Subject: Main bearing for our motorcycle engines

We need a single-row cylindrical roller bearing to carry the crankshaft in the crankcase. We expect to use 200,000 a year.

It goes on a 35 mm k5 journal and into a 72 mm K7 housing, and is 17 mm wide, to ISO 15. The journal has a 42 mm shoulder and the housing shoulder has a 65 mm opening. Fillets at both are up to 1 mm.

The worst radial shock is 22 kN, and we want a static safety factor of at least 2 on that, to ISO 76. Basic rating life to ISO 281 should be 1,000 hours at 8 kN and 5,000 rpm. Top speed is 8,000 rpm. The crank also pushes one way with 600 N steadily and 2 kN at peaks. The other way it must be free to grow by 0.5 mm with heat. Another bearing locates it there. Lubrication is engine oil splashed from both sides, at up to 100 °C.

For overhaul, the crank must lift out of the case with its half of the bearing on it, and neither half may shed loose parts. Cranks are drilled for balance with their half fitted, so that half must wipe clean. Fitters should be able to put the case half in either way round. The case is closed blind with the crank level, and the halves must go together by hand.

The maker is a bearing works that turns and grinds rings and has its own moulding shop. Its turning and grinding tools cannot reach behind an outer ring's shoulder, and its mould slides draw only along two axes at right angles.

The designer's answer:

**What the crank asks for**

The journal, housing and width leave a ring-shaped space 18.5 mm high and 17 mm wide. A 22 kN shock with a safety factor of 2 needs a static rating of 44 kN. The life target is 300 million turns at 8 kN. Thrust goes one way only, and the other way must stay open, both for heat growth and for lifting the crank out.

**Which half keeps the rollers**

Thrust needs a rib on each ring, on opposite sides of the rollers. Two ribs on both rings would lock the bearing together, and no rib on the inner ring would carry no thrust. So one ring gets two ribs and keeps the rollers, and the other gets one.

The rollers could stay on the crank, but balancing swarf would lodge among them. I put them in the outer ring. The crank then carries a bare ring with an open raceway. Two equal outer ribs also let the case half go in either way round.

**Fourteen rollers of 10 mm**

The raceways are 64 mm and 43.94 mm in diameter, so the rollers run on a 53.97 mm pitch circle. The walls under the raceways are 4.0 mm outside and 4.47 mm inside.

- Static rating: 44 × (1 − 10/53.97) × 14 × 10 × 10 = 50 kN. The effective length is the 11 mm roller less its two 0.5 mm corners.
- Dynamic rating: 1.1 × 88.8 × 10^(7/9) × 14^(3/4) × 10^(29/27) = 50 kN.

Twelve rollers would give 43 kN static and miss the shock target. Fourteen leave 53.97 × sin(180°/14) − 10 = 2.0 mm between neighbours, enough for a cage bar. Rollers of 11 mm would cut the outer wall to 3.5 mm for capacity that the brief does not need.

Sixteen rollers with no cage would also fit. At 8,000 rpm their surfaces run at about 11 m/s, so neighbours would rub at 22 m/s, and they would drop out with the crank removed.

Roller length is settled by the cage. It needs a side ring beyond each roller end, inside the 17 mm width. With 11 mm rollers there is room for 2 mm side rings lying 0.9 mm below the faces. A 13 mm roller would leave side rings of 1 mm.

The last 2 mm at each end of a roller drops by 0.01 mm, to ease the load off the ends of the contact line.

**Ribs, reliefs and mounting corners**

Each rib is 2.98 mm thick, which gives the rollers 0.04 mm of end play. The outer ribs have a 60.4 mm bore and the inner rib is 48.2 mm across. At 2 kN the shear at the inner rib's root is 2,000 / (π × 43.94 × 2.98) = 5 MPa. The ribs are limited by heat from sliding, not by strength.

A grinding wheel cannot leave a sharp corner at the foot of a rib. The usual undercut reaches behind the rib, where these tools cannot go. I use a round relief of 0.3 mm radius, 0.1 mm deep, that blends into the rib's face. It ends where the roller's straight side begins, so it costs only about 0.02 mm of contact length when thrust holds the roller against the rib.

The mounting corners must clear 1 mm fillets after 0.15 mm a side is ground off. A plain turned radius of 1.35 mm would keep less than 0.6 mm of its length along the face. The corners therefore leave the ground faces at 20°. They finish 1.2 mm long on the outer ring and 1.5 mm at the journal shoulder.

**Clearance after fitting**

Radial clearance is 0.058 to 0.070 mm, the upper half of ISO 5753 group 3, and the raceways are drawn for 0.064 mm. The rings are matched with graded rollers to hold it. The tightest journal takes 0.025 × 35/43.94 = 0.020 mm of it, and the tightest housing at most 0.021 × 64/72 = 0.019 mm. Of a 0.04 mm clearance only 0.001 mm would remain, and a journal only 3 °C hotter than the case grows by 0.000012 × 44 × 3 = 0.0016 mm, which would preload the rollers; at speed the bearing could seize and lock the engine under a rider. The larger clearance leaves at least 0.058 − 0.039 = 0.019 mm, which a journal 36 °C hotter than the case would take up. It must go up further if journal and case temperatures measured in an engine call for it.

**A cage that holds the rollers in**

The cage spaces the rollers and keeps them in when the crank is out. Machined brass would be about six times as heavy and need 2.8 million pockets cut a year. I choose injection-moulded PA6-GF30, in one piece.

Two side rings, 57.6 mm outside and 51.9 mm in the bore (51.6 mm at the narrow end of the draft), are joined by 14 bars. The cage rides on the rollers. Centred, it clears the outer ribs by 1.4 mm and the inner rib by at least 1.6 mm, whichever way round it lies. Oil enters through these gaps.

The middle 4 mm of each bar's flank is hollowed to the roller and ends in a lip at the bore. The lips stand 9.65 mm apart, so a 10 mm roller pushes each aside by 0.175 mm and is then trapped between lips and raceway. Beside the side rings, where a bar is stiff, the window is 10.2 mm and the roller passes freely.

Fourteen radial slides would be the plain way to mould the pockets, but the slides here draw along two axes only. The pockets open outward by 7° a side, which frees only the two that lie on a slide's axis. Each of the other twelve has a flank that a slide cannot reach, which blades must form, and that mould is still to be proved. The blades' way out of each pocket must be laid out before release; if the two axes leave no room for it, the pockets must be redesigned.

**Closing the case blind**

With the axis level, the top rollers sink onto their lips and the cage sinks too. A roller on the outer raceway has its centre 27.00 mm from the axis, and the lips' edges lie 25.40 mm out, so it sinks 27.00 − 25.40 − √(5² − 4.825²) = 0.29 mm in its pocket. The cage sinks as much. I estimate 0.6 mm of sag in all, and 0.8 mm if the lip gap is moulded 0.05 mm wide. The inner ring leads with a 20° cone, 2.8 mm long, that rises 2.8 × tan 20° = 1.02 mm and lifts them. A 17° cone would rise 0.86 mm, with less than 0.1 mm to spare. Its nose is rounded 0.6 mm, which adds to that. The cone stops just short of the roller ends, so it takes nothing from the contact.

**Making the pieces**

- **Rings:** 100Cr6 bearing steel, forged, turned in two chuckings, hardened to about 61 HRC and ground. At 200,000 a year forging saves cutting out the bore, and the fairly even sections suit the quench.
- **Rollers:** the same steel, cold-headed from wire, tumbled, hardened and ground all over. The corners are formed in the die.
- **Cage:** moulded round a core with 0.6° of draft, with a gate under each bar so that the flow fronts meet in the side rings and not in the bars.

Nothing is bought in.

**Order of assembly**

1. Match the rings with one size group of rollers.
2. Lay the outer ring flat and lower the cage in. A fixture holds it.
3. Bring each roller into the bore and snap it outward into its pocket.
4. Lower the inner ring in, cone first, until its rib meets the rollers.
5. Check clearance and running, then oil and pack.

**Check against the brief**

- **Journal, housing, width, fillets, shoulders:** met in size, at 35, 72 and 17 mm, with corners of 1.2 and 1.5 mm. The shoulders bear on (42 − 38)/2 = 2.0 mm of the inner ring's face and (69.6 − 65)/2 = 2.3 mm of the outer ring's. Clearance after fitting is at least 0.019 mm at the tightest fits; a hotter journal takes from it, so it is to be tested hot.
- **Shock:** met; 50/22 = 2.3.
- **Life:** met; (50.2/8)^(10/3) = 456 million turns, or 1,520 hours at 5,000 rpm.
- **8,000 rpm:** to be tested. The cage turns at 0.407 of shaft speed, or 9.3 m/s at the middle of its side rings, and its hoop stress is small: 1,360 × 9.3² = 0.12 MPa, before the pull of the bars.
- **Peak thrust, 2 kN:** met on rib strength. Bending at the inner rib's root is at most 6 × 2,000 × 2.13 / (π × 43.94 × 2.98²) = 21 MPa. If only a quarter of the rollers share the load and the relief triples the stress, that is 250 MPa, against well over 1,000 MPa for this steel at 61 HRC.
- **Steady thrust, 600 N:** missed by the usual catalogue rule for rib heat with oil, which allows 1.5 × 50 × 10,000 / (5,000 × 107) − 0.15 × 8 = 0.2 kN at 5,000 rpm and 8 kN. The rib faces are square and the roller ends flat, which is simple to grind but builds a poorer oil film than a slightly opened rib. The ribs must be opened, which isn't in the model yet, and the cooling by the splashed oil worked out; if they fall short of 600 N, an oil jet must be added or another bearing must take the thrust. Then it is to be tested for heat.
- **Heat growth, 0.5 mm:** met. The raceway carries the full contact line up to 0.68 mm of travel.
- **Oil at 100 °C:** to be tested. Ageing of PA6 is the doubt, and a heat-stabilised PA66 is the fallback.
- **Separation, wipe-clean crank half, either way round:** met by the layout.
- **No loose parts:** to be tested. It depends on the lips springing back after the snap; the pocket corners are strained by 1.0%, against about 1.2% for full spring-back.
- **Closing by hand:** to be tested. The cone rises 1.02 mm against 0.8 mm of sag.
- **200,000 a year:** to be tested in production, beginning with the blades in the cage's mould; the processes are chosen for it.

The cage's weakest spot is the snap. With lips 9.55 mm apart, each pushed aside by 0.225 mm, I estimate 1.0% strain in a bar and 1.3% in a pocket corner, against about 1.2% for full spring-back. The strain follows the push, so at 9.65 mm the corners come down to 1.3 × 0.175/0.225 = 1.0%. A gap moulded 0.05 mm tight brings them to 1.3 × 0.200/0.225 = 1.16%, which is close to the limit. The cages are conditioned with moisture before the rollers go in, and the lip gap needs checking afterwards.

design.py (build123d, millimetres) builds the pieces and their assembly, and ends with product, the parts list, where each made piece names the folder of its shop programs. Its other words: bodies: what moves as one, the first standing still; joins: how the copies of a body hold; joints: a tree, each at 0 in the pose drawn; stops: copies that meet at the end of a range; couples: gears, screws, belts and cables; order: each copy with the way it comes from, and how far; show: about six seconds of the product at work; stands: false if it is held, hung or bolted down; mounted: what a wall, door or bench holds; comes_out: pulls right out; planet: wheels on a carrier; part_of: the larger machine; carries: the load of its use; yearly: how many are made in a year; spec: the ratings, loads, sizes and flows of such a product.

FILE: design.py
"""Cylindrical roller bearing NJ 207 E with a polyamide window cage."""
from math import cos, radians, sin, sqrt, tan

from build123d import *


BORE = 35  # ISO 15, for a 35 k5 shaft
OUTSIDE = 72  # ISO 15, for a 72 H7 to M7 housing
WIDTH = 17  # ISO 15
OUTSIDE_CORNER, BORE_CORNER = 1.2, 1.5  # ISO 582: they clear a fillet of 1 in the housing and on the shaft
OPEN_CORNER = 0.8  # ISO 582: 0.6 to 1 at the end of the bore that has no rib
RUN_OUT = 20  # degrees at which these corners leave the ground faces, so that grinding leaves them whole

ROLLERS = 14
ROLLER_D = 10
ROLLER_L = 11
ROLLER_CORNER = 0.5
CROWN, CROWN_L = 0.01, 2  # drop and length of a roller's end zones
CLEARANCE = 0.064  # radial, 0.058 to 0.070: upper half of ISO 5753 group 3; set by matching the rings with graded rollers
END_PLAY = 0.04  # of the rollers between the ribs

OUTER_RACE = 64
INNER_RACE = OUTER_RACE - 2 * ROLLER_D - CLEARANCE
RIB = (WIDTH - ROLLER_L - END_PLAY) / 2
OUTER_RIB_BORE, OUTER_RIB_CHAMFER = 60.4, 0.8
INNER_RIB_D, INNER_RIB_CHAMFER = 48.2, 0.6
RIB_EDGE = 0.2  # chamfer that lets oil onto the guiding face of a rib
# The round relief at the foot of each rib blends into the rib's face, and does not reach behind it
RELIEF_R, RELIEF_DEPTH = 0.3, 0.1  # it clears the roller's corner, and ends where its straight side begins
LEAD_L, LEAD_ANGLE, LEAD_CORNER = 2.8, 20, 0.6  # cone that lifts sagging rollers onto the inner raceway

CAGE_OUTSIDE, CAGE_BORE, CAGE_CORNER = 57.6, 51.9, 0.3  # both side rings, so that a rib fits from either face
SIDE_RING = 2  # thickness of both side rings
POCKET_L, POCKET_CORNER = ROLLER_L + 0.2, 0.7
WINDOW = ROLLER_D + 0.2  # at the bore: a roller passes freely beside the stiff side rings
SEAT_D, SEAT_CIRCLE = ROLLER_D + 0.2, 54.1
LIP_L, LIP_RAMP = 4, 15  # length of a lip, and degrees at which it runs out toward the side rings
END_DRAFT, BORE_DRAFT = 1, 0.6  # degrees, on the ends of a pocket and in the bore
FLANK_DRAFT = 7
CAGE_W = POCKET_L + 2 * SIDE_RING
CAGE_LEAST_BORE = CAGE_BORE - 2 * CAGE_W * tan(radians(BORE_DRAFT))

PITCH_R = (OUTER_RACE + INNER_RACE) / 4
SPACING = 360 / ROLLERS
ROLLER_ANGLES = [90 + k * SPACING for k in range(ROLLERS)]


def corners(section, *points):
    """The vertices of a section at these (radius, height) points."""
    return [section.vertices().sort_by_distance((*p, 0))[0] for p in points]


def run_outs(r, z, width):
    """Three points that take the place of a ring's corner at (r, z), from its face to its bore or outside."""
    apex = width / (1 + 1 / tan(radians(RUN_OUT)))
    across, along = 1 if r < PITCH_R else -1, 1 if z < WIDTH / 2 else -1
    return [(r + across * a, z + along * b) for a, b in ((width, 0), (apex, apex), (0, width))]


def make_outer_ring():
    """Two ribs, with the raceway sunk between them."""
    out, race, rib = OUTSIDE / 2, OUTER_RACE / 2, OUTER_RIB_BORE / 2
    with BuildPart() as ring:
        with BuildSketch(Plane.XZ) as section:
            corner = run_outs(out, 0, OUTSIDE_CORNER)
            Polygon((rib, 0), *corner, (out, WIDTH / 2), (race, WIDTH / 2), (race, RIB), (rib, RIB), align=None)
            fillet(corners(section, corner[1]), OUTSIDE_CORNER)
            chamfer(corners(section, (rib, 0)), OUTER_RIB_CHAMFER)
            chamfer(corners(section, (rib, RIB)), RIB_EDGE)
            fillet(corners(section, (race, RIB)), RELIEF_R - RELIEF_DEPTH)
            with Locations((race + RELIEF_DEPTH - RELIEF_R, RIB + RELIEF_R)):
                Circle(RELIEF_R, mode=Mode.SUBTRACT)
        revolve(axis=Axis.Z)
        mirror(about=Plane.XY.offset(WIDTH / 2))
    return ring.part


def make_inner_ring():
    """One rib on top, and a lead-in at the open end."""
    bore, race, rib, guide = BORE / 2, INNER_RACE / 2, INNER_RIB_D / 2, WIDTH - RIB
    nose = race - LEAD_L * tan(radians(LEAD_ANGLE))
    with BuildPart() as ring:
        with BuildSketch(Plane.XZ) as section:
            top, foot = run_outs(bore, WIDTH, BORE_CORNER), run_outs(bore, 0, OPEN_CORNER)
            Polygon((nose, 0), (race, LEAD_L), (race, guide), (rib, guide), (rib, WIDTH), *top, *reversed(foot),
                    align=None)
            fillet(corners(section, top[1]), BORE_CORNER)
            fillet(corners(section, foot[1]), OPEN_CORNER)
            fillet(corners(section, (nose, 0)), LEAD_CORNER)
            chamfer(corners(section, (rib, WIDTH)), INNER_RIB_CHAMFER)
            chamfer(corners(section, (rib, guide)), RIB_EDGE)
            fillet(corners(section, (race, guide)), RELIEF_R - RELIEF_DEPTH)
            with Locations((race - RELIEF_DEPTH + RELIEF_R, guide - RELIEF_R)):
                Circle(RELIEF_R, mode=Mode.SUBTRACT)
        revolve(axis=Axis.Z)
    return ring.part


def make_roller():
    """A straight middle, crowned end zones and flat ends."""
    r, end = ROLLER_D / 2, ROLLER_L / 2
    with BuildPart() as roller:
        with BuildSketch(Plane.XZ) as section:
            Polygon((0, -end), (r - CROWN, -end), (r, CROWN_L - end), (r, end - CROWN_L), (r - CROWN, end), (0, end),
                    align=None)
            fillet(corners(section, (r, -end), (r, end)), ROLLER_CORNER)
        revolve(axis=Axis.Z)
    return roller.part


def pocket():
    """The room for one roller, on +X: a window with round corners, narrowed at its middle to a hollow seat."""
    flank, depth = radians(FLANK_DRAFT), ROLLER_D / 2
    inside = sqrt(CAGE_LEAST_BORE ** 2 - WINDOW ** 2) / 2
    flare = (POCKET_L - LIP_L / 2) * tan(radians(LIP_RAMP))
    with BuildPart() as room:
        for x in 0, depth:
            with BuildSketch(Plane.YZ.offset(inside + x)):
                Rectangle(WINDOW + 2 * x * tan(flank), POCKET_L + 2 * x * tan(radians(END_DRAFT)))
        loft(ruled=True)
        fillet(room.edges().group_by(Axis.X)[1], POCKET_CORNER)
        for z, wider in (-POCKET_L, flare), (-LIP_L / 2, 0), (LIP_L / 2, 0), (POCKET_L, flare):
            with BuildSketch(Plane((SEAT_CIRCLE / 2, 0, z))):
                with BuildLine():
                    seat = CenterArc((0, 0), SEAT_D / 2 + wider, 90 + FLANK_DRAFT, 180 - 2 * FLANK_DRAFT)
                    Polyline(seat @ 0, seat @ 0 - (seat % 0) * depth, seat @ 1 + (seat % 1) * depth, seat @ 1)
                make_face()
        loft(ruled=True, mode=Mode.INTERSECT)
    return room.part


def make_cage():
    """Two like side rings, and a bar between each two rollers."""
    out, bore, end, room = CAGE_OUTSIDE / 2, CAGE_BORE / 2, CAGE_W / 2, pocket()
    with BuildPart() as cage:
        with BuildSketch(Plane.XZ) as section:
            Polygon((CAGE_LEAST_BORE / 2, -end), (out, -end), (out, end), (bore, end), align=None)
            fillet(corners(section, (out, -end), (out, end), (bore, end)), CAGE_CORNER)
        revolve(axis=Axis.Z)
        with PolarLocations(0, ROLLERS, ROLLER_ANGLES[0]):
            add(room, mode=Mode.SUBTRACT)
    return cage.part


def on_pitch(angle, z):
    return [PITCH_R * cos(radians(angle)), PITCH_R * sin(radians(angle)), z]


if __name__ == "__main__":
    roller = make_roller()
    assembly = Compound(children=[
        Location((0, 0, 0)) * make_outer_ring(),  # Outer ring-1
        Location((0, 0, 0)) * make_inner_ring(),  # Inner ring-1
        Location((0, 0, WIDTH / 2)) * make_cage(),  # Cage-1
        *[Location(on_pitch(a, WIDTH / 2)) * roller for a in ROLLER_ANGLES],  # Roller
    ])

UP = [0, 0, 1]
CENTRE = [0, 0, WIDTH / 2]
LIFT = WIDTH + 3
SET = list(enumerate(ROLLER_ANGLES, 1))

product = {
    "name": "Cylindrical roller bearing NJ 207 E",
    "yearly": 200000,
    "part_of": "motorcycle engine",
    "pieces": {
        "Outer ring": {"folder": "outer_ring", "material": "bearing steel 100Cr6", "finish": "ground steel"},
        "Inner ring": {"folder": "inner_ring", "material": "bearing steel 100Cr6", "finish": "ground steel"},
        "Roller": {"folder": "roller", "material": "bearing steel 100Cr6", "finish": "ground steel"},
        "Cage": {"folder": "cage", "material": "PA6-GF30", "finish": "#7a4116 plastic"},
    },
    "bodies": {
        "outer": ["Outer ring-1"],
        "inner": ["Inner ring-1"],
        "cage": ["Cage-1"],
        **{f"roller {n}": [f"Roller-{n}"] for n, _ in SET},
    },
    # Each roller snaps in once, and then runs free in its pocket
    "joins": [[f"Roller-{n}", "Cage-1", "snap"] for n, _ in SET],
    "joints": [
        # It turns without end; the range is the way out, rib first
        {"name": "shaft", "type": "turn-slide", "on": "outer", "moves": "inner", "at": CENTRE, "axis": UP,
         "range": [0, LIFT], "comes_out": True},
        {"name": "cage", "type": "hinge", "on": "outer", "moves": "cage", "at": CENTRE, "axis": UP},
        # The pockets only space the rollers: the load goes from raceway to raceway, not through the cage
        *[{"name": f"roll {n}", "type": "hinge", "on": "cage", "moves": f"roller {n}",
           "at": on_pitch(a, WIDTH / 2), "axis": UP} for n, a in SET],
    ],
    # The rib meets all the rollers, and these the lower outer rib, once the end play is taken up
    "stops": [{"joint": "shaft.slide", "at": 0, "between": ["Inner ring-1", "Roller-1"]}],
    "couples": [
        {"follows": "cage", "drive": "shaft.turn", "ratio": INNER_RACE / (INNER_RACE + OUTER_RACE),
         "between": ["Roller-1", "Inner ring-1"], "friction": True, "planet": True},
        *[{"follows": f"roll {n}", "drive": "cage", "ratio": -OUTER_RACE / ROLLER_D,
           "between": [f"Roller-{n}", "Outer ring-1"], "friction": True, "planet": True} for n, _ in SET],
    ],
    "order": [
        {"put": ["Outer ring-1"]},
        {"put": ["Cage-1"], "from": UP, "travel": LIFT},  # a fixture holds it until the rollers are in
        *[{"put": [f"Roller-{n}"], "path": [[-v / 2 for v in on_pitch(a, 0)], [0, 0, LIFT]]} for n, a in SET],
        {"put": ["Inner ring-1"], "from": UP, "travel": LIFT},
    ],
    "show": [
        {"move": {"shaft.turn": 720}, "seconds": 4, "steady": True},
        {"move": {"shaft.slide": LIFT}, "seconds": 1},
        {"move": {"shaft.slide": 0}, "seconds": 1},
    ],
    "stands": False,
    "mounted": ["Outer ring-1"],
    "carries": [{"on": ["Inner ring-1"], "newtons": 6100, "way": [0, -1, 0]}],  # radial, at the fatigue load limit
    "spec": {
        "size": [OUTSIDE, OUTSIDE, WIDTH],
        "grams": 300,
        "loads": [{"on": "Inner ring-1", "newtons": 50000, "way": [0, -1, 0]},  # static rating, ISO 76
                  {"on": "Inner ring-1", "newtons": 2500, "way": [0, 0, -1]}],
    },
}
